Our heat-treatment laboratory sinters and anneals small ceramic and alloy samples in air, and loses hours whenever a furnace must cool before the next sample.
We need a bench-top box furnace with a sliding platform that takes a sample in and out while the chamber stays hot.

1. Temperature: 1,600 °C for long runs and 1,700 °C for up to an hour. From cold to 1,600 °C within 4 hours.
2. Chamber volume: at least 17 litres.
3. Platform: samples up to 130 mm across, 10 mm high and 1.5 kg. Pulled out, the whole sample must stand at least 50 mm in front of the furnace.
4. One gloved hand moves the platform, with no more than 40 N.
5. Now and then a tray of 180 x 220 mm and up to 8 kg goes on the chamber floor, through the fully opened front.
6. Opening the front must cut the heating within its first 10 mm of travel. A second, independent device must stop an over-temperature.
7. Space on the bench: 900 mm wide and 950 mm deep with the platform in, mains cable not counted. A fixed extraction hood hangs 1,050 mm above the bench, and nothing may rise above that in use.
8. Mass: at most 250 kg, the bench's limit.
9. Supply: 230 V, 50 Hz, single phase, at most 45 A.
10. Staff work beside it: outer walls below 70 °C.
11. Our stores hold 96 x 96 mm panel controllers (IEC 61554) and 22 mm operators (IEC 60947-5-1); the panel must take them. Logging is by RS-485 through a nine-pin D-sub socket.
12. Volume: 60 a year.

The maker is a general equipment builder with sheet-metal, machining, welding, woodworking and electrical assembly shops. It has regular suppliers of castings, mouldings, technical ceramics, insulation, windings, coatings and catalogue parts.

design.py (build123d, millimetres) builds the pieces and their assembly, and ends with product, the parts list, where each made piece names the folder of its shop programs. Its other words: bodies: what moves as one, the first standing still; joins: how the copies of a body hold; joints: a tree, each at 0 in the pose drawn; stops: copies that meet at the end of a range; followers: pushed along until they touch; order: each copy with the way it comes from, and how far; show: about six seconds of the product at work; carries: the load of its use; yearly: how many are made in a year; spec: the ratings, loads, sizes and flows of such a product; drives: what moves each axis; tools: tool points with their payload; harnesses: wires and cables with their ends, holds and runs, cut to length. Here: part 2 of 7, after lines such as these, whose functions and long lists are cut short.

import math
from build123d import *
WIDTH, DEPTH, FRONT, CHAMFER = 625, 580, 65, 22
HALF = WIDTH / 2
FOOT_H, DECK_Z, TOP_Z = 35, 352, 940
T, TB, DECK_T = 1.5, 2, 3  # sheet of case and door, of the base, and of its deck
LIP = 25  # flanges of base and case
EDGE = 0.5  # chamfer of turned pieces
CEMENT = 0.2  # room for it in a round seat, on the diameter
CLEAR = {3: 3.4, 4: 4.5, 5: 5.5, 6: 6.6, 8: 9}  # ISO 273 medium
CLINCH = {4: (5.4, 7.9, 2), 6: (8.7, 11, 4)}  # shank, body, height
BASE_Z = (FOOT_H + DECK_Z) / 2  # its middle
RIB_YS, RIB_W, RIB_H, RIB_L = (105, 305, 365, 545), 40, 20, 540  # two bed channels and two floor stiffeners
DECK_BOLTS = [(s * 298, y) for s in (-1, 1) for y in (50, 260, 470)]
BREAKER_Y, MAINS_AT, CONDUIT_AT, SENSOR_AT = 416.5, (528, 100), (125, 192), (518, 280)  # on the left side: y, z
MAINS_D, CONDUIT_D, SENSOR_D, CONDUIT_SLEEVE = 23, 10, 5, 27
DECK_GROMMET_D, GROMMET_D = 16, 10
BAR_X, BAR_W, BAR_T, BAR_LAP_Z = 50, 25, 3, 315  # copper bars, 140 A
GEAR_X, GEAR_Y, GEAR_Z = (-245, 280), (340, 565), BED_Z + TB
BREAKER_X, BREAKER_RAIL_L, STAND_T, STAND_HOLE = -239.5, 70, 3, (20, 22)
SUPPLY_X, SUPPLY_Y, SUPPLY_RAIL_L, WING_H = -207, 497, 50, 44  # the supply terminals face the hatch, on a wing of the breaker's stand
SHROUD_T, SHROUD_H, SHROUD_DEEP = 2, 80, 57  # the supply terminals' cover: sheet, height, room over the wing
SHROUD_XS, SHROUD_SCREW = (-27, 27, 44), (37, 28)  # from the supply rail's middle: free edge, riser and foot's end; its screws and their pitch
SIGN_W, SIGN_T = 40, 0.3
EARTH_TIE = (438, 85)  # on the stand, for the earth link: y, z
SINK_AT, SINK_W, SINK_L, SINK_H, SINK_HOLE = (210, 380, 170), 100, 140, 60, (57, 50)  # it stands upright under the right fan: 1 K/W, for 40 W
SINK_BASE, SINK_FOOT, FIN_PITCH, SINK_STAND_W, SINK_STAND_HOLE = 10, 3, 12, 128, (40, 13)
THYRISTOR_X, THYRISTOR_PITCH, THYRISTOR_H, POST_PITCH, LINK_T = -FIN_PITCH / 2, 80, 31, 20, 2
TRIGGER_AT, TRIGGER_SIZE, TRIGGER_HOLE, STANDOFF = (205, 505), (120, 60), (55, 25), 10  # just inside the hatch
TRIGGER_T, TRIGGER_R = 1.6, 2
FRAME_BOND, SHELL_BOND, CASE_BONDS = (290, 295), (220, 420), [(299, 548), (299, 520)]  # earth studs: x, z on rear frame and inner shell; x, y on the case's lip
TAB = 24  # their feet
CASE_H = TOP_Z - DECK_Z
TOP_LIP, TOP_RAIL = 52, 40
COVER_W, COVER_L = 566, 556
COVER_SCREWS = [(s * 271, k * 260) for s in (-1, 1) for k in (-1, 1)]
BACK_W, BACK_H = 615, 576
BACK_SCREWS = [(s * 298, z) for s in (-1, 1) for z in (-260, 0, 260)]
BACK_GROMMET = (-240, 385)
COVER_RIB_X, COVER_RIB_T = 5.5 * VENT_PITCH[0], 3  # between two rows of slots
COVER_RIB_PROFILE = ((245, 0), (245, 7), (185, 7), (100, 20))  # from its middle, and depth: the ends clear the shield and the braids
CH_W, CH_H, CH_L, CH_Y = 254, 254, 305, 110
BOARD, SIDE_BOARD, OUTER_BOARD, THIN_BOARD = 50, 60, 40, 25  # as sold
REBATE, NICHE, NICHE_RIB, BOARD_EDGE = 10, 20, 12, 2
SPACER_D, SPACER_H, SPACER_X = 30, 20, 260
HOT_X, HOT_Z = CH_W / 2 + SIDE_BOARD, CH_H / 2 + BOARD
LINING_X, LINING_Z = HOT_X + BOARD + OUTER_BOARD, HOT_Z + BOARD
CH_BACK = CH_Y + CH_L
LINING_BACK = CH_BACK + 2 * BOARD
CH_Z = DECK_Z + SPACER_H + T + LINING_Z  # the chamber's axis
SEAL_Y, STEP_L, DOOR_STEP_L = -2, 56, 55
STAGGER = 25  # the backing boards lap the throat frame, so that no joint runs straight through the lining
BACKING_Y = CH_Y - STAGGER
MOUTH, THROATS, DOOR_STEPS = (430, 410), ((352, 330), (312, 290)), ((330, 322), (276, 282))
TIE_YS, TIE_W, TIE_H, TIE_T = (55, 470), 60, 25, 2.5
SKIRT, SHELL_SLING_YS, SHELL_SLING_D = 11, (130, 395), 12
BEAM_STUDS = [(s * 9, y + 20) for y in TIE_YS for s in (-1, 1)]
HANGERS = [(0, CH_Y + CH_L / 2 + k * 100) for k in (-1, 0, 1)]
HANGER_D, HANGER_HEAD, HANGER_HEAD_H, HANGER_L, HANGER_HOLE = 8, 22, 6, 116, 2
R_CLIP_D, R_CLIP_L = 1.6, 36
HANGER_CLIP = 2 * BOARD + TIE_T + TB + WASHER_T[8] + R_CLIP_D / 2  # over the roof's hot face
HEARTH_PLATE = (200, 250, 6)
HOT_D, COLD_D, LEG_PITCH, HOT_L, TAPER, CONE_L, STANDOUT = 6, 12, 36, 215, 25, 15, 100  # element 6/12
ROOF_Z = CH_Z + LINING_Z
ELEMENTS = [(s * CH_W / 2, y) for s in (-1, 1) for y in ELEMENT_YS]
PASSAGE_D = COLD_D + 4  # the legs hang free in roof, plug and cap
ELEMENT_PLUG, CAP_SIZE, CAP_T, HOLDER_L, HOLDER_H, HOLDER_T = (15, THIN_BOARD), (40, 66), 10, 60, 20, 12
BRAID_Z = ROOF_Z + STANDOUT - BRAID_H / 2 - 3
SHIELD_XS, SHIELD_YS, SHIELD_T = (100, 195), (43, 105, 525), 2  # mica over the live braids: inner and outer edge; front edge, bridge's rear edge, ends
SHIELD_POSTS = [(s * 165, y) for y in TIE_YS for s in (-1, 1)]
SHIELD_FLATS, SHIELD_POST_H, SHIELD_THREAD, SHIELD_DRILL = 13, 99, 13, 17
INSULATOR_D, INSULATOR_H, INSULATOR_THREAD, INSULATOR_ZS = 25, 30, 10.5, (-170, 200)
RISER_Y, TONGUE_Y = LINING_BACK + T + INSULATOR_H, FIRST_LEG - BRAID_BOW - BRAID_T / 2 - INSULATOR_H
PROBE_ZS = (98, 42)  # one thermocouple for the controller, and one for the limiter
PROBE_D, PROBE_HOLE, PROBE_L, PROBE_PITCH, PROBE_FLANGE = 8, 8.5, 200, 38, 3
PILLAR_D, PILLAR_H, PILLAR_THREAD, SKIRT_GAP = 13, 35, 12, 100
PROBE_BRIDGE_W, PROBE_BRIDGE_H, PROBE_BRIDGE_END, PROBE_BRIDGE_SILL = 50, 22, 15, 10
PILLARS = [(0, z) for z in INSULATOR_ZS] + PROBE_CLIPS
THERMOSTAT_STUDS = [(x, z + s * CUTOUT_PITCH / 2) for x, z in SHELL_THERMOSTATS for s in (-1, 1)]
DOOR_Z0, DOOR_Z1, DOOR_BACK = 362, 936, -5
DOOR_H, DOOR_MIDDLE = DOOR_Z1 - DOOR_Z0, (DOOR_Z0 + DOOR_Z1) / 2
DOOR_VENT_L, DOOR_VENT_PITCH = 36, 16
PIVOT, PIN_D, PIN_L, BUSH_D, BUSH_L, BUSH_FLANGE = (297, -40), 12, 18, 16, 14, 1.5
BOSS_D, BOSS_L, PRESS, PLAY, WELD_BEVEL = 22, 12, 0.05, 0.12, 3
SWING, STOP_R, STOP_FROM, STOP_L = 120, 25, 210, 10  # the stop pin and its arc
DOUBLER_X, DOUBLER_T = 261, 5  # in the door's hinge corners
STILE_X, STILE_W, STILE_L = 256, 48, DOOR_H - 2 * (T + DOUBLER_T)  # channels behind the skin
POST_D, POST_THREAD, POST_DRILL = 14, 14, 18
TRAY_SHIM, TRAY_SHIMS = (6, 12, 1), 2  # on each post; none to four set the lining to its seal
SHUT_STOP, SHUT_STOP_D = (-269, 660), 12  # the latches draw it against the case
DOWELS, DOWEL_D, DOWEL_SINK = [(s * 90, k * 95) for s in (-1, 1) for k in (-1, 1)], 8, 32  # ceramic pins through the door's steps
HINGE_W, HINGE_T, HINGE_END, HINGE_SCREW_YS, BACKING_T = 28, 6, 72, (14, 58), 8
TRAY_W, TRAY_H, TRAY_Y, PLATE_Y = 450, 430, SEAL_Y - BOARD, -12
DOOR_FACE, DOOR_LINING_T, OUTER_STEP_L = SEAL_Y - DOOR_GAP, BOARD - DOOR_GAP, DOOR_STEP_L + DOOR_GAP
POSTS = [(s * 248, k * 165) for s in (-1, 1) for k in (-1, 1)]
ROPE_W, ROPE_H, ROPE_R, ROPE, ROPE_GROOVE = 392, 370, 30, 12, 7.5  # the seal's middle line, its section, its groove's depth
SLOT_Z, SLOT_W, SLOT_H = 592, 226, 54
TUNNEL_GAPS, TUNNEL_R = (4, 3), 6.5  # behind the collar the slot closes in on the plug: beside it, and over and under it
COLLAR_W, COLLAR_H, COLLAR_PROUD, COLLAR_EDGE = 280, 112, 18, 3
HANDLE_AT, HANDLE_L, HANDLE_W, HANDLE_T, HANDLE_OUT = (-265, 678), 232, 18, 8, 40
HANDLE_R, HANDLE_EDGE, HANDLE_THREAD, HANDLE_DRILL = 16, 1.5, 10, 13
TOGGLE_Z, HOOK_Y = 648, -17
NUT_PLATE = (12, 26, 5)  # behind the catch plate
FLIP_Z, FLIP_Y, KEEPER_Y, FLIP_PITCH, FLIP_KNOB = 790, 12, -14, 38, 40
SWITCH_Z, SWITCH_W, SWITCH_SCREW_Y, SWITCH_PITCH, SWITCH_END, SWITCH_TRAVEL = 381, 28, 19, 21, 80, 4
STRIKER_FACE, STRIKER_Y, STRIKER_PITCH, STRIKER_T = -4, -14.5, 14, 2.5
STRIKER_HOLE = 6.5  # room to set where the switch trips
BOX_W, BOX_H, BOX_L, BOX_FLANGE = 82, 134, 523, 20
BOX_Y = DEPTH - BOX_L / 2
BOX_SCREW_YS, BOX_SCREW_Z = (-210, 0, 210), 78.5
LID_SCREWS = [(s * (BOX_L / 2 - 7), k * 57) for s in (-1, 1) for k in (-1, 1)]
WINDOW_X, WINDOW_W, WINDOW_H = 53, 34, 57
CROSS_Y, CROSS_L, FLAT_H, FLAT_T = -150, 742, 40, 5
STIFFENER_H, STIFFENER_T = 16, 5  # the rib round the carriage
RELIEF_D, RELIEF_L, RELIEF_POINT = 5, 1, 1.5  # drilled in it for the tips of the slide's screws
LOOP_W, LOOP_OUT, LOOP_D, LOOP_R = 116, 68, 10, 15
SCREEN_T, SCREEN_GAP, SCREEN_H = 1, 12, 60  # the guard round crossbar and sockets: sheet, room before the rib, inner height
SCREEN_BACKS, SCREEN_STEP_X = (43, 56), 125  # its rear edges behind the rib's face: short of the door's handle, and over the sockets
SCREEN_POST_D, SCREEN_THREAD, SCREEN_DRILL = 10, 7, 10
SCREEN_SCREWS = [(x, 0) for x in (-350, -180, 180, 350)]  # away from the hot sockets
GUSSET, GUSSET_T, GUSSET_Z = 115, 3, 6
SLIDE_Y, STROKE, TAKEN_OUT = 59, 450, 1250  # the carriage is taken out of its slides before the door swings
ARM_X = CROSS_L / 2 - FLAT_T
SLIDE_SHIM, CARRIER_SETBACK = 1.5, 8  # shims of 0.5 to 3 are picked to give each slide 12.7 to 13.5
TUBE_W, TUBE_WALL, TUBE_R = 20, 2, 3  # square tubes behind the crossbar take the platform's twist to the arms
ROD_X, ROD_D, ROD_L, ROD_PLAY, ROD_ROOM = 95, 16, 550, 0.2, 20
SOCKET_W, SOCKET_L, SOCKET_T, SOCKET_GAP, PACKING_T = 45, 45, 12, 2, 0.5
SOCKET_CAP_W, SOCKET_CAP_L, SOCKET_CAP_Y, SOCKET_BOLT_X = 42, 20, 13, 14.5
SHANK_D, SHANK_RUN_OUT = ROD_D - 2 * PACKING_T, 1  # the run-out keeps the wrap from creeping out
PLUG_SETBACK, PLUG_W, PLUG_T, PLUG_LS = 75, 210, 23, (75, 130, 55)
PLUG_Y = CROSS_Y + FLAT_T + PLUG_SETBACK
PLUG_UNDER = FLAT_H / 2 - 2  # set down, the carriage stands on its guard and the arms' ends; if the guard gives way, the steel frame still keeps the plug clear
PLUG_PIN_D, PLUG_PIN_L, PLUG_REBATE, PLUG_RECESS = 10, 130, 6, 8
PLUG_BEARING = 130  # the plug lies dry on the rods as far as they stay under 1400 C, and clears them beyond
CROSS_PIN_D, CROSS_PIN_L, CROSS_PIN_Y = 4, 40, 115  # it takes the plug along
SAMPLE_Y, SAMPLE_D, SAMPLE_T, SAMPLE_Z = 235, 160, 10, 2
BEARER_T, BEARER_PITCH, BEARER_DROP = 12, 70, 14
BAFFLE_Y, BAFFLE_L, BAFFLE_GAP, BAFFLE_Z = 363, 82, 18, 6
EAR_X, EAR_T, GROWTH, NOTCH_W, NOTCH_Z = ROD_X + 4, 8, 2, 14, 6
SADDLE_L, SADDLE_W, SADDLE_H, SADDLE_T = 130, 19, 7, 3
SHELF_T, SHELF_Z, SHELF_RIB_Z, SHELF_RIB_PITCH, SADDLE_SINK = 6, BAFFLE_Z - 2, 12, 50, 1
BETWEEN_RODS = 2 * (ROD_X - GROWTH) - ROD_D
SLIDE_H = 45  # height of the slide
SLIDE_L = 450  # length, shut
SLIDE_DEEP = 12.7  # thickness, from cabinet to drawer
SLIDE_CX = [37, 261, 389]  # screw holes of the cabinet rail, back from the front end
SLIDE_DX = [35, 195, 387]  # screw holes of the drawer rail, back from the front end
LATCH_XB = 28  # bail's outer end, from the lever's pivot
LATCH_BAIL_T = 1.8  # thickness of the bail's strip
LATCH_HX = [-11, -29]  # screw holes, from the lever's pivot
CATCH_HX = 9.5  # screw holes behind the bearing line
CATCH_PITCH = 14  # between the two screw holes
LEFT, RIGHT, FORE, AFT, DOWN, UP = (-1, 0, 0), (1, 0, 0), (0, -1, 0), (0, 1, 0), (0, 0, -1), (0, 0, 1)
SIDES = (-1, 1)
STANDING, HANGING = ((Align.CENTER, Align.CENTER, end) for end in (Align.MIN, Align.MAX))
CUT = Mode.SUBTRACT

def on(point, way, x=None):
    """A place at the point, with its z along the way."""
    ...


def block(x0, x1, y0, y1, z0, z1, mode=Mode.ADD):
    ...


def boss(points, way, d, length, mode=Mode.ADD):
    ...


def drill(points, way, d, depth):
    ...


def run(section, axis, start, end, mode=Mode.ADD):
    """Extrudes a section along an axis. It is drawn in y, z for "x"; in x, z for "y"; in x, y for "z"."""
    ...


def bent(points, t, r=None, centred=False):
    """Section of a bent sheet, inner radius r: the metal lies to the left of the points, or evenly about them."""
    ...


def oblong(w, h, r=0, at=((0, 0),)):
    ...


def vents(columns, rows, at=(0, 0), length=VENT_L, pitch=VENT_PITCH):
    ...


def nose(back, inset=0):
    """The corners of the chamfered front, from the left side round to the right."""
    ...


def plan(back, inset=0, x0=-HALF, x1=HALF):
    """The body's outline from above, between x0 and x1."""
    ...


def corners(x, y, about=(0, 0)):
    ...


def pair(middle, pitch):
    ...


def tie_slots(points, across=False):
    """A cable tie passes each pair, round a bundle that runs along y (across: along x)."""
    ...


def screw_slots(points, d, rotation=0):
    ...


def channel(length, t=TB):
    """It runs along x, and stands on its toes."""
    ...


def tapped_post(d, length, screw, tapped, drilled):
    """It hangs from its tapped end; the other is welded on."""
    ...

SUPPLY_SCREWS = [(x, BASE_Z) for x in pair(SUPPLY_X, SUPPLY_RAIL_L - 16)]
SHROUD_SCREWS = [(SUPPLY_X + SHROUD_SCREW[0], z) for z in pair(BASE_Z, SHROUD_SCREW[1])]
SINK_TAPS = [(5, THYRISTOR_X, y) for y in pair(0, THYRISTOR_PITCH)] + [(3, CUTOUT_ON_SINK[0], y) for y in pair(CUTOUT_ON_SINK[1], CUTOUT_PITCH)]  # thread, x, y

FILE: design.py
def make_breaker_stand():
    z, wing = BASE_Z - GEAR_Z, SUPPLY_Y - BREAKER_Y
    with BuildPart() as stand:
        run(bent([(0, z + WING_H / 2), (0, 0), (32, 0)], STAND_T), "y", -BREAKER_RAIL_L / 2, BREAKER_RAIL_L / 2)
        run(bent([(SUPPLY_X + SHROUD_XS[-1] - BREAKER_X, wing), (0, wing), (0, 0)], STAND_T), "z", *pair(z, WING_H))
        fillet(stand.edges().filter_by(Axis.X).sort_by_distance((0, BREAKER_RAIL_L / 2, z - WING_H / 2))[0], 6)
        drill([(STAND_HOLE[0], s * STAND_HOLE[1], 0) for s in SIDES], UP, CLEAR[4], STAND_T)
        drill([(0, y, z) for y in pair(0, BREAKER_RAIL_L - 16)], RIGHT, CLINCH[4][0], STAND_T)
        drill([(x - BREAKER_X, wing, v - GEAR_Z) for x, v in SUPPLY_SCREWS + SHROUD_SCREWS], FORE, CLINCH[4][0], STAND_T)
        run(tie_slots([(EARTH_TIE[0] - BREAKER_Y, EARTH_TIE[1] - GEAR_Z)], across=True), "x", 0, STAND_T, CUT)
    return stand.part


def make_supply_cover():
    """Keeps hands off the supply terminals, which stay live with the breaker off. The wires pass above and below."""
    edge, riser, foot = SHROUD_XS
    with BuildPart() as cover:
        run(bent([(edge, SHROUD_DEEP), (riser, SHROUD_DEEP), (riser, 0), (foot, 0)], SHROUD_T), "z", *pair(0, SHROUD_H))
        drill([(x - SUPPLY_X, 0, z - BASE_Z) for x, z in SHROUD_SCREWS], AFT, CLEAR[4], SHROUD_T)
    return cover.part


def make_supply_sign():
    with BuildPart() as sign:
        run(oblong(SIGN_W, SIGN_W, 2), "y", 0, SIGN_T)
    return sign.part


def make_sink_stand():
    """Holds the heat sink with its fins upright, open below and above."""
    z = SINK_AT[2] - GEAR_Z
    with BuildPart() as stand:
        run(bent([(-STAND_T, z + SINK_HOLE[1] + 10), (-STAND_T, 0), (TAB - STAND_T, 0)], STAND_T), "x", -SINK_STAND_W / 2, SINK_STAND_W / 2)
        fillet(stand.edges().filter_by(Axis.Y).group_by(Axis.Z)[-1], 4)
        drill([(x, 0, v) for x, v in corners(*SINK_HOLE, (0, z))], FORE, CLINCH[4][0], STAND_T)
        drill([(s * SINK_STAND_HOLE[0], SINK_STAND_HOLE[1], 0) for s in SIDES], UP, CLEAR[4], STAND_T)
    return stand.part


def heat_sink_section():
    root, tip = SINK_H - SINK_BASE, 12
    with BuildSketch() as section:
        with Locations((0, SINK_H - SINK_BASE / 2)):
            Rectangle(SINK_W, SINK_BASE)
        with Locations(*[(s * (SINK_W / 2 - 2), SINK_H / 2) for s in SIDES]):
            Rectangle(4, SINK_H)
        with Locations(*[(s * (SINK_W / 2 + 5), SINK_FOOT / 2) for s in SIDES]):
            Rectangle(18, SINK_FOOT)
        with GridLocations(FIN_PITCH, 0, 7, 1):
            Polygon((-1, tip), (1, tip), (2, root), (-2, root), align=None)
    return section.sketch


def make_heat_sink():
    with BuildPart() as sink:
        run(heat_sink_section(), "y", -SINK_L / 2, SINK_L / 2)
        drill([(x, y, 0) for x, y in corners(*SINK_HOLE)], UP, CLEAR[4], SINK_FOOT)
        for d, x, y in SINK_TAPS:
            drill([(x, y, SINK_H)], DOWN, d, SINK_BASE)
    return sink.part


def make_thyristor_link():
    with BuildPart() as link:
        run(oblong(12, POST_PITCH + 12, 2), "z", 0, LINK_T)
        drill([(0, y, 0) for y in pair(0, POST_PITCH)], UP, CLEAR[5], LINK_T)
    return link.part


def make_trigger_board():
    with BuildPart() as board:
        run(oblong(*TRIGGER_SIZE, TRIGGER_R), "z", 0, TRIGGER_T)
        drill([(x, y, 0) for x, y in corners(*TRIGGER_HOLE)], UP, 3.2, TRIGGER_T)
    return board.part


# ======== Case
BOX_SCREWS = [(BOX_Y + y, SLOT_Z + s * BOX_SCREW_Z) for y in BOX_SCREW_YS for s in SIDES]
SWITCH_SCREWS = [(SWITCH_SCREW_Y, z) for z in pair(SWITCH_Z, SWITCH_PITCH)]
FLIP_SCREWS = [(FLIP_Y, z) for z in pair(FLIP_Z, FLIP_PITCH)]
TOGGLE_Y = HOOK_Y + LATCH_XB - LATCH_BAIL_T - 0.1
TOGGLE_SCREWS = [(TOGGLE_Y - x, TOGGLE_Z) for x in LATCH_HX]


def case_side():
    """The right-hand blank, about its lower front corner."""
    with BuildPart() as side:
        run(bent([(-LIP, 0), (0, 0), (0, CASE_H), (-TOP_LIP, CASE_H)], T), "y", T, DEPTH - 2 * T)
        run(bent([(0, DEPTH - LIP), (0, DEPTH), (-LIP, DEPTH)], T), "z", 2 * T + 0.5, CASE_H - 2 * T - 0.5)
        drill([(x - HALF, y, 0) for x, y in DECK_BOLTS if x > 0], UP, CLEAR[6], T)
        drill([(x - HALF, DEPTH / 2 + y, CASE_H) for x, y in COVER_SCREWS if x > 0], DOWN, CLINCH[4][0], T)
        drill([(x - HALF, DEPTH, CASE_H / 2 + z) for x, z in BACK_SCREWS if x > 0], FORE, CLINCH[4][0], T)
        drill([(0, y, z - DECK_Z) for y, z in BOX_SCREWS], LEFT, CLINCH[6][0], T)
    return side.part


def make_case_right_side():
    with BuildPart() as side:
        add(case_side())
        drill([(PIVOT[0] - HALF, y, CASE_H) for y in HINGE_SCREW_YS], DOWN, CLEAR[6], T)
        drill([(x - HALF, y, 0) for x, y in CASE_BONDS], UP, 4, T)
    return side.part


def make_case_left_side():
    with BuildPart() as side:
        add(case_side())
        mirror(about=Plane.YZ, mode=Mode.REPLACE)
        drill([(0, y, z - DECK_Z) for y, z in SWITCH_SCREWS + FLIP_SCREWS + TOGGLE_SCREWS], RIGHT, CLINCH[4][0], T)
    return side.part


def make_wall_stiffener():
    """Stands behind a rail box's screws."""
    return channel(CASE_H - 4 * T - 2, T)


def make_case_front():
    x = HALF - TOP_LIP
    with BuildPart() as front:
        block(-HALF, HALF, 0, T, 0, CASE_H)
        fillet(front.edges().filter_by(Axis.Y), 2 * T)
        block(-x - T, x + T, 0, T, CASE_H - 3 * T, CASE_H, CUT)  # bend reliefs
        run(bent([(TOP_RAIL, CASE_H), (0, CASE_H), (0, CASE_H - LIP)], T), "x", -x, x)
        run(oblong(MOUTH[0] + 4, MOUTH[1] + 4, 4, [(0, CH_Z - DECK_Z)]), "y", 0, T, CUT)
    return front.part


def make_case_rear_rail():
    with BuildPart() as rail:
        run(bent([(0, -12), (0, 0), (-LIP, 0)], T), "x", TOP_LIP - HALF, HALF - TOP_LIP)
    return rail.part


def make_top_cover():
    with BuildPart() as cover:
        run(oblong(COVER_W, COVER_L, 3), "z", 0, T)
        run(vents(33, 10), "z", 0, T, CUT)
        drill([(x, y, 0) for x, y in COVER_SCREWS], UP, CLEAR[4], T)
    return cover.part


def make_cover_rib():
    """Keeps the cover from being pressed down on the live ends of the elements."""
    with BuildPart() as rib:
        with BuildSketch(Plane.YZ):
            Polygon(*[(s * y, -depth) for s in SIDES for y, depth in COVER_RIB_PROFILE[::-s]], align=None)
        extrude(amount=COVER_RIB_T / 2, both=True)
    return rib.part


def make_case_rear_cover():
    x, z = BACK_GROMMET[0], BACK_GROMMET[1] - DECK_Z - CASE_H / 2
    with BuildPart() as cover:
        run(oblong(BACK_W, BACK_H, 4), "y", 0, T)
        run(vents(33, 2, (0, 170)), "y", 0, T, CUT)
        drill([(u, 0, v) for u, v in BACK_SCREWS], AFT, CLEAR[4], T)
        drill([(x, 0, z)], AFT, GROMMET_D, T)
        block(*pair(x, SENSOR_D + 0.5), 0, T, -BACK_H / 2, z, CUT)  # the thermocouple lead slips out here when the cover comes off
    return cover.part


# ======== Chamber: shell, hearth, roof board, rear boards and frames about the chamber's axis
def make_inner_shell():
    x, z = LINING_X + T, LINING_Z + T
    with BuildPart() as shell:
        run(bent([(-x, LINING_Z + TIE_H), (-x, -z), (x, -z), (x, LINING_Z + TIE_H)], T), "y", 2 * T, LINING_BACK)
        for s in SIDES:
            drill([(s * x, y, LINING_Z + TIE_H - 10) for y in TIE_YS], (-s, 0, 0), CLEAR[4], T)
            drill([(s * x, y, LINING_Z + SHELL_SLING_D / 2 + 3) for y in SHELL_SLING_YS], (-s, 0, 0), SHELL_SLING_D, T)
    return shell.part


def make_inner_shell_back():
    """Its skirt turns most of the fans' air toward the side walls; a gap in it blows up the thermocouples' bridge."""
    with BuildPart() as back:
        run(oblong(2 * (LINING_X + T), 2 * (LINING_Z + T) + SKIRT, 2 * T, [(0, -SKIRT / 2)]), "y", 0, T)
        run(oblong(SKIRT_GAP, 2 * SKIRT, 2 * T, [(0, -LINING_Z - T - SKIRT)]), "y", 0, T, CUT)
        drill([(s * BAR_X, 0, z) for s in SIDES for z in INSULATOR_ZS], AFT, 6, T)
        drill([(x, 0, z) for x, z in THERMOSTAT_STUDS], AFT, 3, T)
        drill([(x, 0, z) for x, z in PILLARS], AFT, 4, T)
        drill([(0, 0, z) for z in PROBE_ZS], AFT, PROBE_D + 4, T)
        drill([(SHELL_BOND[0], 0, SHELL_BOND[1] - CH_Z)], AFT, 4, T)
    return back.part


PROBE_STUDS = [(0, z) for middle in PROBE_ZS for z in pair(middle, PROBE_PITCH)]


def make_probe_bridge():
    """A bright aluminium channel: it shades both thermocouples' heads from the shell, and gives the sheaths' heat to the air."""
    w, (low, high) = PROBE_BRIDGE_W / 2, INSULATOR_ZS
    way_out = (2 * (PROBE_BRIDGE_H - PROBE_BRIDGE_SILL), PROBE_ZS[0] - PROBE_ZS[1] + PROBE_PITCH)
    with BuildPart() as bridge:
        run(bent([(-w, PROBE_BRIDGE_H), (-w, 0), (w, 0), (w, PROBE_BRIDGE_H)], TB), "z", low - PROBE_BRIDGE_END, high + PROBE_BRIDGE_END)
        run(oblong(*way_out, 4, [(PROBE_BRIDGE_H, sum(PROBE_ZS) / 2)]), "x", -w, TB - w, CUT)  # for the leads
        drill([(0, 0, z) for z in PROBE_ZS], AFT, PROBE_D + 2, TB)
        drill([(x, 0, z) for x, z in PROBE_STUDS], AFT, 4, TB)
        drill([(0, 0, high)], AFT, CLEAR[4], TB)
        run(screw_slots([(0, low)], 4, 90), "y", 0, TB, CUT)  # the shell grows past it
    return bridge.part


def make_roof_tie():
    with BuildPart() as tie:
        run(bent([(-LINING_X, TIE_H), (-LINING_X, 0), (LINING_X, 0), (LINING_X, TIE_H)], TIE_T), "y", -TIE_W / 2, TIE_W / 2)
        for s in SIDES:
            drill([(s * LINING_X, 0, TIE_H - 10)], (-s, 0, 0), CLINCH[4][0], TIE_T)
        drill([(x, y - TIE_YS[0], 0) for x, y in BEAM_STUDS[:2] + SHIELD_POSTS[:2]], UP, 4, TIE_T)
    return tie.part


def make_roof_beam():
    """Its upturned tongue carries the insulator of the cross braid."""
    w, y, z = RIB_W / 2, TONGUE_Y - TB, BRAID_Z - ROOF_Z - TIE_T
    with BuildPart() as beam:
        run(bent([(-w, RIB_H), (-w, 0), (w, 0), (w, RIB_H)], TB), "y", y + 5 * TB, TIE_YS[1] + TIE_W / 2)
        run(bent([(y, z + 9), (y, 0), (y + 5 * TB, 0)], TB), "x", -INSULATOR_D / 2, INSULATOR_D / 2)
        drill([(0, y, z)], AFT, 6, TB)
        drill([(x, y, 0) for x, y in BEAM_STUDS], UP, CLEAR[4], TB)
        drill([(x, y, 0) for x, y in HANGERS], UP, CLEAR[HANGER_D], TB)
    return beam.part


def make_roof_hanger():
    """Hangs the roof's middle from the beam, so that it doesn't sag when hot."""
    with BuildPart() as hanger:
        boss([(0, 0, 0)], UP, HANGER_HEAD, HANGER_HEAD_H)
        boss([(0, 0, 0)], UP, HANGER_D, HANGER_L)
        chamfer([rims(hanger, HANGER_HEAD)[0], rims(hanger, HANGER_D)[-1]], 2 * EDGE)
        drill([(-HANGER_D / 2, 0, HANGER_CLIP - (HANGER_HOLE - R_CLIP_D) / 2)], RIGHT, HANGER_HOLE, HANGER_D)
    return hanger.part


def tube(d, bore, length):
    with BuildPart() as ring:
        Cylinder(d / 2, length, align=STANDING)
        drill([(0, 0, 0)], UP, bore, length)
    return ring.part


def rims(part, d):
    """The circular edges of that diameter, from the lowest up."""
    return part.edges().filter_by(GeomType.CIRCLE).filter_by(lambda edge: abs(2 * edge.radius - d) < 0.01).sort_by(Axis.Z)


def turned_ring(d, bore, length):
    with BuildPart() as ring:
        add(tube(d, bore, length))
        chamfer(rims(ring, d), EDGE)
    return ring.part


def make_shell_spacer():
    return turned_ring(SPACER_D, 8, SPACER_H)


def element_slots():
    with BuildSketch() as slots:
        with Locations(*ELEMENTS):
            SlotCenterToCenter(LEG_PITCH, PASSAGE_D, rotation=90)
    return slots.sketch


def rebated_board(way):
    """The hearth (way = -1) or the roof (1): the walls stand in its rebate."""
    face = way * CH_H / 2
    with BuildPart() as board:
        block(-HOT_X, HOT_X, CH_Y, CH_BACK + BOARD, face + way * REBATE, way * HOT_Z)
        block(-CH_W / 2 - NICHE, CH_W / 2 + NICHE, CH_Y, CH_BACK, face, face + way * REBATE)
    return board.part


def make_hearth_board():
    return rebated_board(-1)


def make_hearth_plate():
    """Spreads a crucible's weight over the fibre, and catches what is spilt."""
    with BuildPart() as plate:
        run(oblong(*HEARTH_PLATE[:2], 5), "z", 0, HEARTH_PLATE[2])
    return plate.part


def make_roof_board():
    with BuildPart() as board:
        add(rebated_board(1))
        run(element_slots(), "z", 0, HOT_Z, CUT)
        drill([(x, y, CH_H / 2) for x, y in HANGERS], UP, CLEAR[HANGER_D], BOARD)
        drill([(x, y, CH_H / 2) for x, y in HANGERS], UP, HANGER_HEAD + 1, HANGER_HEAD_H)
    return board.part


def make_wall_board():
    with BuildPart() as board:
        block(NICHE, SIDE_BOARD, 0, CH_L, -CH_H / 2 - REBATE, CH_H / 2 + REBATE)
        run(oblong(NICHE_RIB, CH_H, at=[(y, 0) for y in pair(CH_L / 2, CH_L - NICHE_RIB)]), "x", 0, NICHE)  # the elements hang between these ribs
    return board.part


def rear_board(half_height):
    with BuildPart() as board:
        block(-HOT_X, HOT_X, 0, BOARD, -half_height, half_height)
        drill([(0, 0, z) for z in PROBE_ZS], AFT, PROBE_HOLE, BOARD)
    return board.part


def make_rear_board():
    return rear_board(CH_H / 2 + REBATE)


def make_rear_backing():
    return rear_board(HOT_Z)


def make_floor_backing():
    with BuildPart() as board:
        block(-LINING_X, LINING_X, BACKING_Y, LINING_BACK, 0, BOARD)
        chamfer(board.edges().filter_by(Axis.Y).group_by(Axis.Z)[0], BOARD_EDGE)  # clears the shell's bends
    return board.part


def make_roof_backing():
    with BuildPart() as board:
        block(-LINING_X, LINING_X, BACKING_Y, LINING_BACK, 0, BOARD)
        run(element_slots(), "z", 0, BOARD, CUT)
        drill([(x, y, 0) for x, y in HANGERS], UP, CLEAR[HANGER_D], BOARD)
    return board.part


def side_backing(t):
    with BuildPart() as board:
        block(0, t, BACKING_Y, LINING_BACK, -HOT_Z, HOT_Z)
    return board.part


def make_wall_backing():
    return side_backing(BOARD)


def make_outer_backing():
    return side_backing(OUTER_BOARD)


def make_mouth_frame():
    with BuildPart() as frame:
        run(oblong(2 * LINING_X, 2 * LINING_Z, 3), "y", T - SEAL_Y, STEP_L)
        run(oblong(*MOUTH, 4), "y", 0, T - SEAL_Y)
        chamfer(frame.faces().sort_by(Axis.Y)[0].edges(), BOARD_EDGE)  # leads it into the case's front
        run(oblong(*THROATS[0], 8), "y", 0, STEP_L, CUT)
    return frame.part


def make_throat_frame():
    with BuildPart() as frame:
        run(oblong(2 * LINING_X, 2 * LINING_Z, 3), "y", 0, STEP_L - STAGGER)
        run(oblong(2 * HOT_X, 2 * HOT_Z), "y", 0, STEP_L)
        run(oblong(*THROATS[1], 8), "y", 0, STEP_L, CUT)
    return frame.part


def make_element_plug():
    """Fills the roof's slot between an element's legs."""
    with BuildPart() as plug:
        run(oblong(*ELEMENT_PLUG), "z", -2 * BOARD, 0)
        drill([(0, y, 0) for y in pair(0, LEG_PITCH)], DOWN, PASSAGE_D, 2 * BOARD)
    return plug.part


def make_plug_cap():
    """Covers the slot; the holder lies loose on it and covers its holes."""
    with BuildPart() as cap:
        run(oblong(*CAP_SIZE, 3), "z", 0, CAP_T)
        drill([(0, y, 0) for y in pair(0, LEG_PITCH)], UP, PASSAGE_D, CAP_T)
    return cap.part


def make_element_holder():
    with BuildPart() as holder:
        block(0.5, HOLDER_T, -HOLDER_L / 2, HOLDER_L / 2, 0, HOLDER_H)  # the halves stay apart, so that they grip
        fillet(holder.edges().filter_by(Axis.Z).group_by(Axis.X)[-1], 3)
        drill([(0, y, 0) for y in pair(0, LEG_PITCH)], UP, COLD_D, HOLDER_H)
        drill([(0, 0, HOLDER_H / 2)], RIGHT, CLEAR[5], HOLDER_T)
    return holder.part


def make_holder_plate():
    """Spreads the bolt's force over the ceramic."""
    with BuildPart() as plate:
        run(oblong(HOLDER_L - 8, HOLDER_H - 4, 3), "z", 0, TB)
        drill([(0, 0, 0)], UP, CLEAR[5], TB)
    return plate.part


def make_terminal_shield():
    """Keeps what falls or is poked through the top cover's slots off the elements' tips and braids. The air leaves round it."""
    (inner, outer), (front, bridge, back) = SHIELD_XS, SHIELD_YS
    half = ((outer, front), (outer, back), (inner, back), (inner, bridge))
    with BuildPart() as shield:
        with BuildSketch() as outline:
            Polygon(*[(s * x, y) for s in SIDES for x, y in half[::s]], align=None)
            fillet(outline.vertices(), 10)
        extrude(amount=SHIELD_T)
        drill([(x, y, 0) for x, y in SHIELD_POSTS], UP, CLEAR[5], SHIELD_T)  # room for the shell's growth
    return shield.part


def make_shield_post():
    with BuildPart() as post:
        run(hexagon(SHIELD_FLATS), "z", 0, SHIELD_POST_H)
        for z, way in ((0, UP), (SHIELD_POST_H, DOWN)):
            drill([(0, 0, z)], way, 4, SHIELD_THREAD)
            drill([(0, 0, z)], way, 3.3, SHIELD_DRILL)
    return post.part


# ======== Door
KEEPER_SCREWS = [(KEEPER_Y, z) for z in pair(FLIP_Z, FLIP_PITCH)]
CATCH_SCREWS = [(HOOK_Y - CATCH_HX, z) for z in pair(TOGGLE_Z, CATCH_PITCH)]
STRIKER_SCREWS = [(STRIKER_Y, z) for z in pair(SWITCH_Z, STRIKER_PITCH)]
HANDLE_SCREWS = [(HANDLE_AT[0], z) for z in pair(HANDLE_AT[1], HANDLE_L - HANDLE_T)]
STOP_PIN = (PIVOT[0] + STOP_R * math.cos(math.radians(STOP_FROM)), PIVOT[1] + STOP_R * math.sin(math.radians(STOP_FROM)))


def make_door_skin():
    with BuildPart() as skin:
        run(bent(nose(DOOR_BACK), T), "z", 0, DOOR_H)
        run(oblong(COLLAR_W + 1, COLLAR_H + 1, 5, [(0, SLOT_Z - DOOR_Z0)]), "y", -FRONT, T - FRONT, CUT)
        drill([(x, -FRONT, z - DOOR_Z0) for x, z in HANDLE_SCREWS], AFT, CLEAR[4], T)
        drill([(-HALF, y, z - DOOR_Z0) for y, z in KEEPER_SCREWS + STRIKER_SCREWS], RIGHT, CLINCH[4][0], T)
        run(screw_slots([(y, z - DOOR_Z0) for y, z in CATCH_SCREWS], 4), "x", -HALF, T - HALF, CUT)  # to set the latch's pull on the seal
    return skin.part


def make_door_top():
    with BuildPart() as cap:
        run(plan(DOOR_BACK, T), "z", 0, T)
        run(vents(33, 1, (0, -37), DOOR_VENT_L, (DOOR_VENT_PITCH, 0)), "z", 0, T, CUT)
        drill([(*PIVOT, 0)], UP, BUSH_D + 0.5, T)
    return cap.part


def stop_arc(beyond=0):
    """The stop pin runs in this slot, and meets its end when the door is wide open."""
    with BuildSketch() as slot:
        with BuildLine(mode=Mode.PRIVATE):
            arc = CenterArc(PIVOT, STOP_R, STOP_FROM - SWING + 0.5, SWING + 2)
        SlotArc(arc, PIN_D + 0.5 + 2 * beyond)
    return slot.sketch


def make_door_bottom():
    with BuildPart() as cap:
        add(make_door_top())
        run(stop_arc(0.5), "z", 0, T, CUT)
    return cap.part


def make_pivot_doubler():
    with BuildPart() as plate:
        run(plan(DOOR_BACK, T, DOUBLER_X), "z", 0, DOUBLER_T)
        drill([(*PIVOT, 0)], UP, BUSH_D, DOUBLER_T)
    return plate.part


def make_stop_plate():
    with BuildPart() as plate:
        add(make_pivot_doubler())
        run(stop_arc(), "z", 0, DOUBLER_T, CUT)
    return plate.part


def make_door_stile():
    """Makes a closed box with the skin, which keeps the door from twisting. The handle's screws go in through its holes."""
    w = STILE_W / 2
    with BuildPart() as stile:
        run(bent([(w, 0), (w, LIP), (-w, LIP), (-w, 0)], TB), "z", -STILE_L / 2, STILE_L / 2)
        drill([(x + STILE_X, LIP, z - DOOR_MIDDLE) for x, z in HANDLE_SCREWS], FORE, 11, TB)
    return stile.part


def make_pivot_boss():
    return turned_ring(BOSS_D, BUSH_D, BOSS_L)


def make_pivot_bush():
    with BuildPart() as bush:
        boss([(0, 0, 0)], UP, BOSS_D, BUSH_FLANGE)
        boss([(0, 0, 0)], DOWN, BUSH_D + PRESS, BUSH_L)
        drill([(0, 0, BUSH_FLANGE)], DOWN, PIN_D, BUSH_L + BUSH_FLANGE)
        chamfer([rims(bush, BUSH_D + PRESS)[0], rims(bush, BOSS_D)[-1], *rims(bush, PIN_D)], EDGE)
    return bush.part


def hinge_pin(d, length, bevel):
    """It goes through its hinge plate at full size, and is welded from the far side."""
    with BuildPart() as pin:
        boss([(0, 0, -HINGE_T)], UP, d, HINGE_T + length)
        chamfer(rims(pin, d)[-1], 2 * EDGE)
        chamfer(rims(pin, d)[0], bevel)
    return pin.part


def make_pivot_pin():
    return hinge_pin(PIN_D - PLAY, PIN_L, EDGE)


def make_lower_pivot_pin():
    """It and the stop pin take 4.5 kN when a hand pushes the open door against its stop."""
    return hinge_pin(PIN_D - PLAY, PIN_L, WELD_BEVEL)

def make_door_stop_pin():
    return hinge_pin(PIN_D, STOP_L, WELD_BEVEL)


def make_upper_hinge_plate():
    with BuildPart() as plate:
        run(Pos(-PIVOT[0], -PIVOT[1]) * plan(HINGE_END, 0, HALF - HINGE_W), "z", 0, HINGE_T)
        drill([(0, 0, 0)], UP, PIN_D, HINGE_T)
        drill([(0, y - PIVOT[1], 0) for y in HINGE_SCREW_YS], UP, CLEAR[6], HINGE_T)
    return plate.part


def make_lower_hinge_plate():
    with BuildPart() as plate:
        run(Pos(-PIVOT[0], -PIVOT[1]) * plan(DOOR_BACK, 0, HALF - 46), "z", 0, HINGE_T)
        drill([(0, 0, 0)], UP, PIN_D, HINGE_T)
        drill([(STOP_PIN[0] - PIVOT[0], STOP_PIN[1] - PIVOT[1], 0)], UP, PIN_D, HINGE_T)
    return plate.part


def make_hinge_backing():
    with BuildPart() as bar:
        block(-10, 10, 3, HINGE_END, -BACKING_T, 0)
        drill([(0, y, 0) for y in HINGE_SCREW_YS], DOWN, 6, BACKING_T)
    return bar.part


def make_door_post():
    return tapped_post(POST_D, PLATE_Y + FRONT - 2 * T - LIP - TRAY_SHIMS * TRAY_SHIM[2], 6, POST_THREAD, POST_DRILL)


def make_shut_stop():
    return round_bar(SHUT_STOP_D, FRONT - T - LIP)


def make_lining_tray():
    x, z, y, ear = TRAY_W / 2, TRAY_H / 2, PLATE_Y - TRAY_Y, POSTS[-1][0] + 12
    with BuildPart() as tray:
        run(bent([(ear, y), (x, y), (x, 0), (-x, 0), (-x, y), (-ear, y)], T), "z", 2 * T - z, z - 2 * T)
        run(bent([(LIP, -z), (0, -z), (0, z), (LIP, z)], T), "x", 2 * T - x, x - 2 * T)
        run(oblong(COLLAR_W + 2, COLLAR_H + 2, 5, [(0, SLOT_Z - CH_Z)]), "y", -T, 0, CUT)
        drill([(u, y, v) for u, v in POSTS], FORE, CLEAR[6], T)
    return tray.part


def make_door_inner_plate():
    with BuildPart() as plate:
        run(oblong(WIDTH - 22, DOOR_H - 14, 3, [(0, DOOR_MIDDLE - CH_Z)]), "y", 0, T)
        run(oblong(MOUTH[0] + 1, MOUTH[1] + 1, 4), "y", 0, T, CUT)
        drill([(x, 0, z) for x, z in POSTS], AFT, CLEAR[6], T)
        drill([(SHUT_STOP[0], 0, SHUT_STOP[1] - CH_Z)], AFT, SHUT_STOP_D + 3, T)
    return plate.part


def platform_slot():
    return oblong(PLUG_W + 2 * TUNNEL_GAPS[0], PLUG_T + PLUG_UNDER + 2 * TUNNEL_GAPS[1], TUNNEL_R, [(0, SLOT_Z - CH_Z + (PLUG_T - PLUG_UNDER) / 2)])


def rope_track():
    with BuildSketch() as track:
        RectangleRounded(ROPE_W + ROPE, ROPE_H + ROPE, ROPE_R + ROPE / 2)
        RectangleRounded(ROPE_W - ROPE, ROPE_H - ROPE, ROPE_R - ROPE / 2, mode=CUT)
    return track.sketch


def make_door_seal():
    with BuildPart() as rope:
        run(rope_track(), "y", 0, ROPE)
        fillet(rope.edges().filter_by(Axis.Y, reverse=True), 3)
    return rope.part


def make_door_lining():
    with BuildPart() as board:
        run(oblong(TRAY_W - 1, TRAY_H - 1, 4), "y", 0, PLATE_Y - TRAY_Y)
        chamfer(board.faces().sort_by(Axis.Y)[0].edges(), BOARD_EDGE)  # clears the tray's bends
        run(oblong(*MOUTH, 4), "y", PLATE_Y - TRAY_Y, DOOR_LINING_T)
        run(platform_slot(), "y", 0, DOOR_LINING_T, CUT)
        run(rope_track(), "y", DOOR_LINING_T - ROPE_GROOVE, DOOR_LINING_T, CUT)
        drill([(x, DOOR_LINING_T, z) for x, z in DOWELS], FORE, DOWEL_D, DOWEL_SINK)
    return board.part


def door_step(k, length, holes):
    with BuildPart() as board:
        run(oblong(*DOOR_STEPS[k], 8), "y", 0, length)
        run(platform_slot(), "y", 0, length, CUT)
        drill([(x, 0, z) for x, z in DOWELS], AFT, DOWEL_D, holes)
    return board.part


def make_door_outer_step():
    return door_step(0, OUTER_STEP_L, OUTER_STEP_L)


def make_door_inner_step():
    return door_step(1, DOOR_STEP_L, DOWEL_SINK)


def make_lining_pin():
    return round_bar(DOWEL_D - CEMENT, OUTER_STEP_L + 2 * DOWEL_SINK - 4)


def make_slot_collar():
    length = TRAY_Y + FRONT + COLLAR_PROUD
    with BuildPart() as collar:
        run(oblong(COLLAR_W, COLLAR_H, 5), "y", -length, 0)
        fillet(collar.faces().sort_by(Axis.Y)[0].edges(), COLLAR_EDGE)
        run(oblong(SLOT_W, SLOT_H, 4.5), "y", -length, 0, CUT)  # the cutter's radius in the corners
    return collar.part


def make_door_handle():
    z = HANDLE_L / 2
    with BuildPart() as handle:
        run(bent([(0, z), (-HANDLE_OUT, z), (-HANDLE_OUT, -z), (0, -z)], HANDLE_T, HANDLE_R), "x", -HANDLE_W / 2, HANDLE_W / 2)
        fillet([e for f in handle.faces().filter_by(Axis.X) for e in f.edges() if e.center().Y < -1], HANDLE_EDGE)
        drill([(0, 0, v) for v in pair(0, HANDLE_L - HANDLE_T)], FORE, 4, HANDLE_THREAD)
        drill([(0, 0, v) for v in pair(0, HANDLE_L - HANDLE_T)], FORE, 3.3, HANDLE_DRILL)
    return handle.part


def make_catch_nut_plate():
    with BuildPart() as plate:
        Box(*NUT_PLATE, align=STANDING)
        drill([(0, y, 0) for y in pair(0, CATCH_PITCH)], UP, 4, NUT_PLATE[2])
    return plate.part


def make_striker():
    with BuildPart() as striker:
        run(bent([(0, -20), (0, 0), (-27, 0)], STRIKER_T, T), "z", -13, 13)
        fillet(striker.edges().filter_by(Axis.Y).group_by(Axis.X)[0] + striker.edges().filter_by(Axis.X).group_by(Axis.Y)[0], 4)
        drill([(0, y - STRIKER_FACE, z - SWITCH_Z) for y, z in STRIKER_SCREWS], LEFT, STRIKER_HOLE, STRIKER_T)
    return striker.part


def make_switch_cover():
    x, z = -SWITCH_W - T, 18.5
    with BuildPart() as cover:
        run(bent([(-0.5, z), (x, z), (x, -z), (-0.5, -z)], T), "y", 2, SWITCH_END + 2)
        drill([(x, y, v - SWITCH_Z) for y, v in SWITCH_SCREWS], RIGHT, CLEAR[4], T)
    return cover.part


# ======== Rail boxes: about the middle of their seat on the case, x outward
def make_rail_box_wall():
    z = BOX_H / 2 - T
    with BuildPart() as wall:
        run(bent([(0, BOX_H / 2 + BOX_FLANGE), (0, z), (BOX_W - T, z), (BOX_W - T, z - 17)], T), "y", -BOX_L / 2, BOX_L / 2)
        fillet(wall.edges().filter_by(Axis.X).group_by(Axis.Z)[-1], 6)
        run(screw_slots([(y, BOX_SCREW_Z) for y in BOX_SCREW_YS], 6, 90), "x", 0, T, CUT)  # to centre the platform in the door's slot
        drill([(BOX_W, y, v) for y, v in LID_SCREWS if v > 0], LEFT, CLINCH[4][0], T)
    return wall.part


def make_rail_box_end():
    with BuildPart() as end:
        run(oblong(BOX_W - T, BOX_H - 2 * T, T, [((BOX_W - T) / 2, 0)]), "y", 0, T)
    return end.part


def make_rail_box_front():
    with BuildPart() as end:
        add(make_rail_box_end())
        run(oblong(WINDOW_W, WINDOW_H, 1, [(WINDOW_X, 0)]), "y", 0, T, CUT)
    return end.part


CARRIER_X = ARM_X - SLIDE_DEEP - SLIDE_SHIM - HALF


def make_rail_carrier():
    z = BOX_H / 2 - T
    with BuildPart() as carrier:
        run(bent([(CARRIER_X - LIP, -z), (CARRIER_X, -z), (CARRIER_X, z), (CARRIER_X - LIP, z)], TB), "y", SLIDE_Y + CARRIER_SETBACK - BOX_Y, BOX_L / 2 - 10)
        drill([(CARRIER_X, SLIDE_Y + y - BOX_Y, 0) for y in SLIDE_CX], LEFT, CLINCH[4][0], TB)
    return carrier.part


def make_slide_shim():
    with BuildPart() as shim:
        block(-SLIDE_L, -CARRIER_SETBACK, -SLIDE_H / 2, SLIDE_H / 2, -SLIDE_SHIM, 0)
        drill([(-x, 0, 0) for x in SLIDE_CX], DOWN, CLEAR[4], SLIDE_SHIM)
    return shim.part


def make_rail_box_lid():
    with BuildPart() as lid:
        run(oblong(BOX_L, BOX_H - 2, 2), "x", 0, T)
        drill([(0, y, z) for y, z in LID_SCREWS], RIGHT, CLEAR[4], T)
    return lid.part


# ======== Carriage
ARM_Y = CROSS_Y + FLAT_T
ARM_END = SLIDE_Y + SLIDE_L
ARM_SCREW_YS = [SLIDE_Y + y - ARM_Y for y in SLIDE_DX]
RELIEFS = [(0, y + FLAT_T, 0) for y in ARM_SCREW_YS]


def make_crossbar():
    with BuildPart() as bar:
        run(oblong(CROSS_L, FLAT_H), "y", 0, FLAT_T)
    return bar.part


def make_crossbar_rib():
    with BuildPart() as bar:
        run(oblong(CROSS_L + 2 * STIFFENER_T, STIFFENER_H), "y", -STIFFENER_T, 0)
    return bar.part


def make_carriage_arm():
    with BuildPart() as arm:
        block(0, FLAT_T, 0, ARM_END - ARM_Y, -FLAT_H / 2, FLAT_H / 2)
        drill([(0, y, 0) for y in ARM_SCREW_YS], RIGHT, 4, FLAT_T)
    return arm.part


def make_arm_rib():
    with BuildPart() as rib:
        block(0, STIFFENER_T, 0, ARM_END - CROSS_Y, -STIFFENER_H / 2, STIFFENER_H / 2)
        drill(RELIEFS, RIGHT, RELIEF_D, RELIEF_L)
        with Locations(*[on((RELIEF_L, y, z), RIGHT) for _, y, z in RELIEFS]):
            Cone(RELIEF_D / 2, 0, RELIEF_POINT, align=STANDING, mode=CUT)
    return rib.part


def make_gusset():
    with BuildPart() as gusset:
        with BuildSketch():
            Polygon((0, 0), (0, GUSSET), (-5, GUSSET), (-GUSSET, 5), (-GUSSET, 0), align=None)
        extrude(amount=GUSSET_T / 2, both=True)
    return gusset.part


def make_pull_loop():
    x = LOOP_W / 2
    with BuildPart() as loop:
        with BuildLine():
            path = FilletPolyline((-x, 0), (-x, -LOOP_OUT), (x, -LOOP_OUT), (x, 0), radius=LOOP_R)
        with BuildSketch(Plane((-x, 0, 0), z_dir=FORE)):
            Circle(LOOP_D / 2)
        sweep(path=path)
    return loop.part


def make_guard_post():
    return tapped_post(SCREEN_POST_D, SCREEN_GAP, 4, SCREEN_THREAD, SCREEN_DRILL)


def make_crossbar_guard():
    """Keeps arms and sleeves off the hot bar and its sockets. It goes on over the pull loop."""
    x, z, (side, middle) = CROSS_L / 2 + STIFFENER_T, SCREEN_H / 2, SCREEN_BACKS
    with BuildPart() as guard:
        run(bent([(middle, -z), (-SCREEN_GAP, -z), (-SCREEN_GAP, z), (middle, z)], SCREEN_T), "x", -x, x)
        for s in SIDES:
            block(s * SCREEN_STEP_X, s * (x + 1), side, middle + 1, -z - 5, z + 5, CUT)
        run(oblong(LOOP_W + LOOP_D + 4, LOOP_D + 2, 5), "y", -SCREEN_GAP - SCREEN_T, -SCREEN_GAP, CUT)
        run(vents(49, 1, (0, 15)), "z", -z - SCREEN_T, z + SCREEN_T, CUT)
        drill([(u, -SCREEN_GAP, v) for u, v in SCREEN_SCREWS], FORE, CLEAR[4], SCREEN_T)
    return guard.part


def make_crossbar_tube():
    bore = TUBE_W - 2 * TUBE_WALL
    with BuildPart() as box:
        with BuildSketch(Plane.YZ):
            RectangleRounded(TUBE_W, TUBE_W, TUBE_R)
            RectangleRounded(bore, bore, TUBE_R - TUBE_WALL, mode=CUT)
        extrude(amount=ARM_X - ROD_X - SOCKET_W / 2)
    return box.part


SOCKET_BOLTS = [(s * SOCKET_BOLT_X, SOCKET_CAP_Y) for s in SIDES]


def socket_half(w, start, end, way, hole):
    """It lies that way from the rod, which runs along y."""
    with BuildPart() as half:
        block(-w / 2, w / 2, start, end, way[2] * SOCKET_GAP / 2, way[2] * (SOCKET_GAP / 2 + SOCKET_T))
        drill([(0, 0, 0)], AFT, ROD_D, end)
        drill([(x, y, 0) for x, y in SOCKET_BOLTS], way, hole, SOCKET_GAP + SOCKET_T)
    return half.part


def make_rod_socket():
    return socket_half(SOCKET_W, 0, SOCKET_L, DOWN, CLEAR[6])


def make_socket_cap():
    return socket_half(SOCKET_CAP_W, *pair(SOCKET_CAP_Y, SOCKET_CAP_L), UP, 6)


def make_rod_packing():
    """Its slit faces along x, and lies in the gap between socket and cap."""
    with BuildPart() as wrap:
        add(tube(ROD_D, SHANK_D, SOCKET_L))
        block(0, ROD_D, *pair(0, SOCKET_GAP), 0, SOCKET_L, CUT)
    return wrap.part


def round_bar(d, length):
    with BuildPart() as bar:
        Cylinder(d / 2, length, align=STANDING)
    return bar.part


def make_plug_pin():
    with BuildPart() as pin:
        add(round_bar(PLUG_PIN_D, PLUG_PIN_L))
        drill([(-PLUG_PIN_D / 2, 0, CROSS_PIN_Y)], RIGHT, CROSS_PIN_D, PLUG_PIN_D)
    return pin.part


SADDLES = [(y, SAMPLE_Z - SADDLE_T) for y in pair(SAMPLE_Y, BEARER_PITCH)] + [(y, SHELF_RIB_Z) for y in pair(BAFFLE_Y, SHELF_RIB_PITCH)]
ROD_NOTCHES = [pair(y - ARM_Y, NOTCH_W) for y, _ in SADDLES]
SHANK = [(SHANK_D / 2, 0), (SHANK_D / 2, SOCKET_L), ((ROD_D - ROD_PLAY) / 2, SOCKET_L + SHANK_RUN_OUT)]  # its ground profile


def make_support_rod(grinding_stock=0):
    """Its notches face along x, which is upward in the carriage."""
    r = (ROD_D - ROD_PLAY) / 2
    with BuildPart() as rod:
        with BuildSketch(Plane.XZ):
            Polygon((0, 0), *[(min(x + grinding_stock, r), z) for x, z in SHANK], (r, ROD_L), (0, ROD_L), align=None)
        revolve(axis=Axis.Z)
        chamfer(rod.edges().sort_by(Axis.Z)[0], EDGE + grinding_stock)
        for ends in ROD_NOTCHES:
            block(NOTCH_Z + grinding_stock, ROD_D, -ROD_D, ROD_D, *ends, CUT)
    return rod.part


def plug_grooves(start, end):
    """The round-ended grooves of the board that lies between start and end behind the plug's face: use, diameter, and both ends on the board."""
    rods, reach, cross = pair(0, 2 * ROD_X), PLUG_PIN_L - PLUG_SETBACK, CROSS_PIN_Y - PLUG_SETBACK
    hot = [("room round a rod", ROD_ROOM, (x, end - start + ROD_ROOM), (x, max(PLUG_BEARING - start, -ROD_ROOM))) for x in rods]
    cool = [*[("recess in the face", d, (x, -d), (x, PLUG_RECESS)) for x, d in zip((*rods, 0), (ROD_ROOM, ROD_ROOM, ROD_D))],
            ("groove for the middle pin", PLUG_PIN_D, (0, 0), (0, reach)), ("groove for the cross pin", CROSS_PIN_D, *[(x, cross) for x in pair(0, CROSS_PIN_L)])]
    return hot * (end > PLUG_BEARING) + cool * (start == 0)


def plug_board(start, end, t=PLUG_T):
    """Half of the slot's plug, from start to end behind its front face."""
    length = end - start
    with BuildPart() as board:
        block(-PLUG_W / 2, PLUG_W / 2, 0, length, 0, t)
        drill([(s * ROD_X, 0, 0) for s in SIDES], AFT, ROD_D, length)
        run(oblong(PLUG_W - 2 * ROD_X, 2 * PLUG_REBATE, at=[(s * PLUG_W / 2, 0) for s in SIDES]), "y", 0, length, CUT)
        for _, d, a, b in plug_grooves(start, end):
            way = Vector(b) - Vector(a)
            with BuildSketch(Plane(Vector(a) + way / 2, x_dir=way, z_dir=UP)):
                SlotCenterToCenter(way.length, d)
                split(bisect_by=Plane.XZ)
            revolve(axis=Axis(a, way), mode=CUT)
    return board.part


def make_plug_lower_board():
    return plug_board(0, sum(PLUG_LS[:2]), PLUG_UNDER)


def make_plug_front_board():
    return plug_board(0, PLUG_LS[0])


def make_plug_middle_board():
    return plug_board(PLUG_LS[0], sum(PLUG_LS[:2]))


def make_plug_hot_board():
    start = sum(PLUG_LS[:2])
    with BuildPart() as board:
        add(plug_board(start, sum(PLUG_LS)))
        drill([(0, SAMPLE_Y - PLUG_Y - start, 0)], UP, SAMPLE_D + 2, PLUG_T)  # the sample plate nests here
    return board.part


def make_plate_bearer():
    with BuildPart() as bearer:
        with BuildSketch(Plane.XZ) as side:
            with Locations((0, NOTCH_Z)):
                Rectangle(BETWEEN_RODS, NOTCH_Z + BEARER_DROP, align=(Align.CENTER, Align.MAX))
                Rectangle(2 * EAR_X, EAR_T, align=(Align.CENTER, Align.MIN))
            fillet(side.vertices().filter_by(lambda v: abs(v.X) < ROD_X), 1.5)
            with Locations((0, SAMPLE_Z - SADDLE_T + SAMPLE_T)):
                RectangleRounded(SAMPLE_D - 6, 2 * SAMPLE_T, 2, mode=CUT)
        extrude(amount=BEARER_T / 2, both=True)
    return bearer.part


def make_parting_saddle():
    """It straddles a bearer, or a rib of the shelf, whose top lies on z = 0."""
    with BuildPart() as saddle:
        block(*pair(0, SADDLE_L), *pair(0, SADDLE_W), SADDLE_T - SADDLE_H, SADDLE_T)
        Box(SADDLE_L, SADDLE_W - 2 * SADDLE_T, SADDLE_H, align=HANGING, mode=CUT)
    return saddle.part


def make_sample_plate():
    return round_bar(SAMPLE_D, SAMPLE_T)
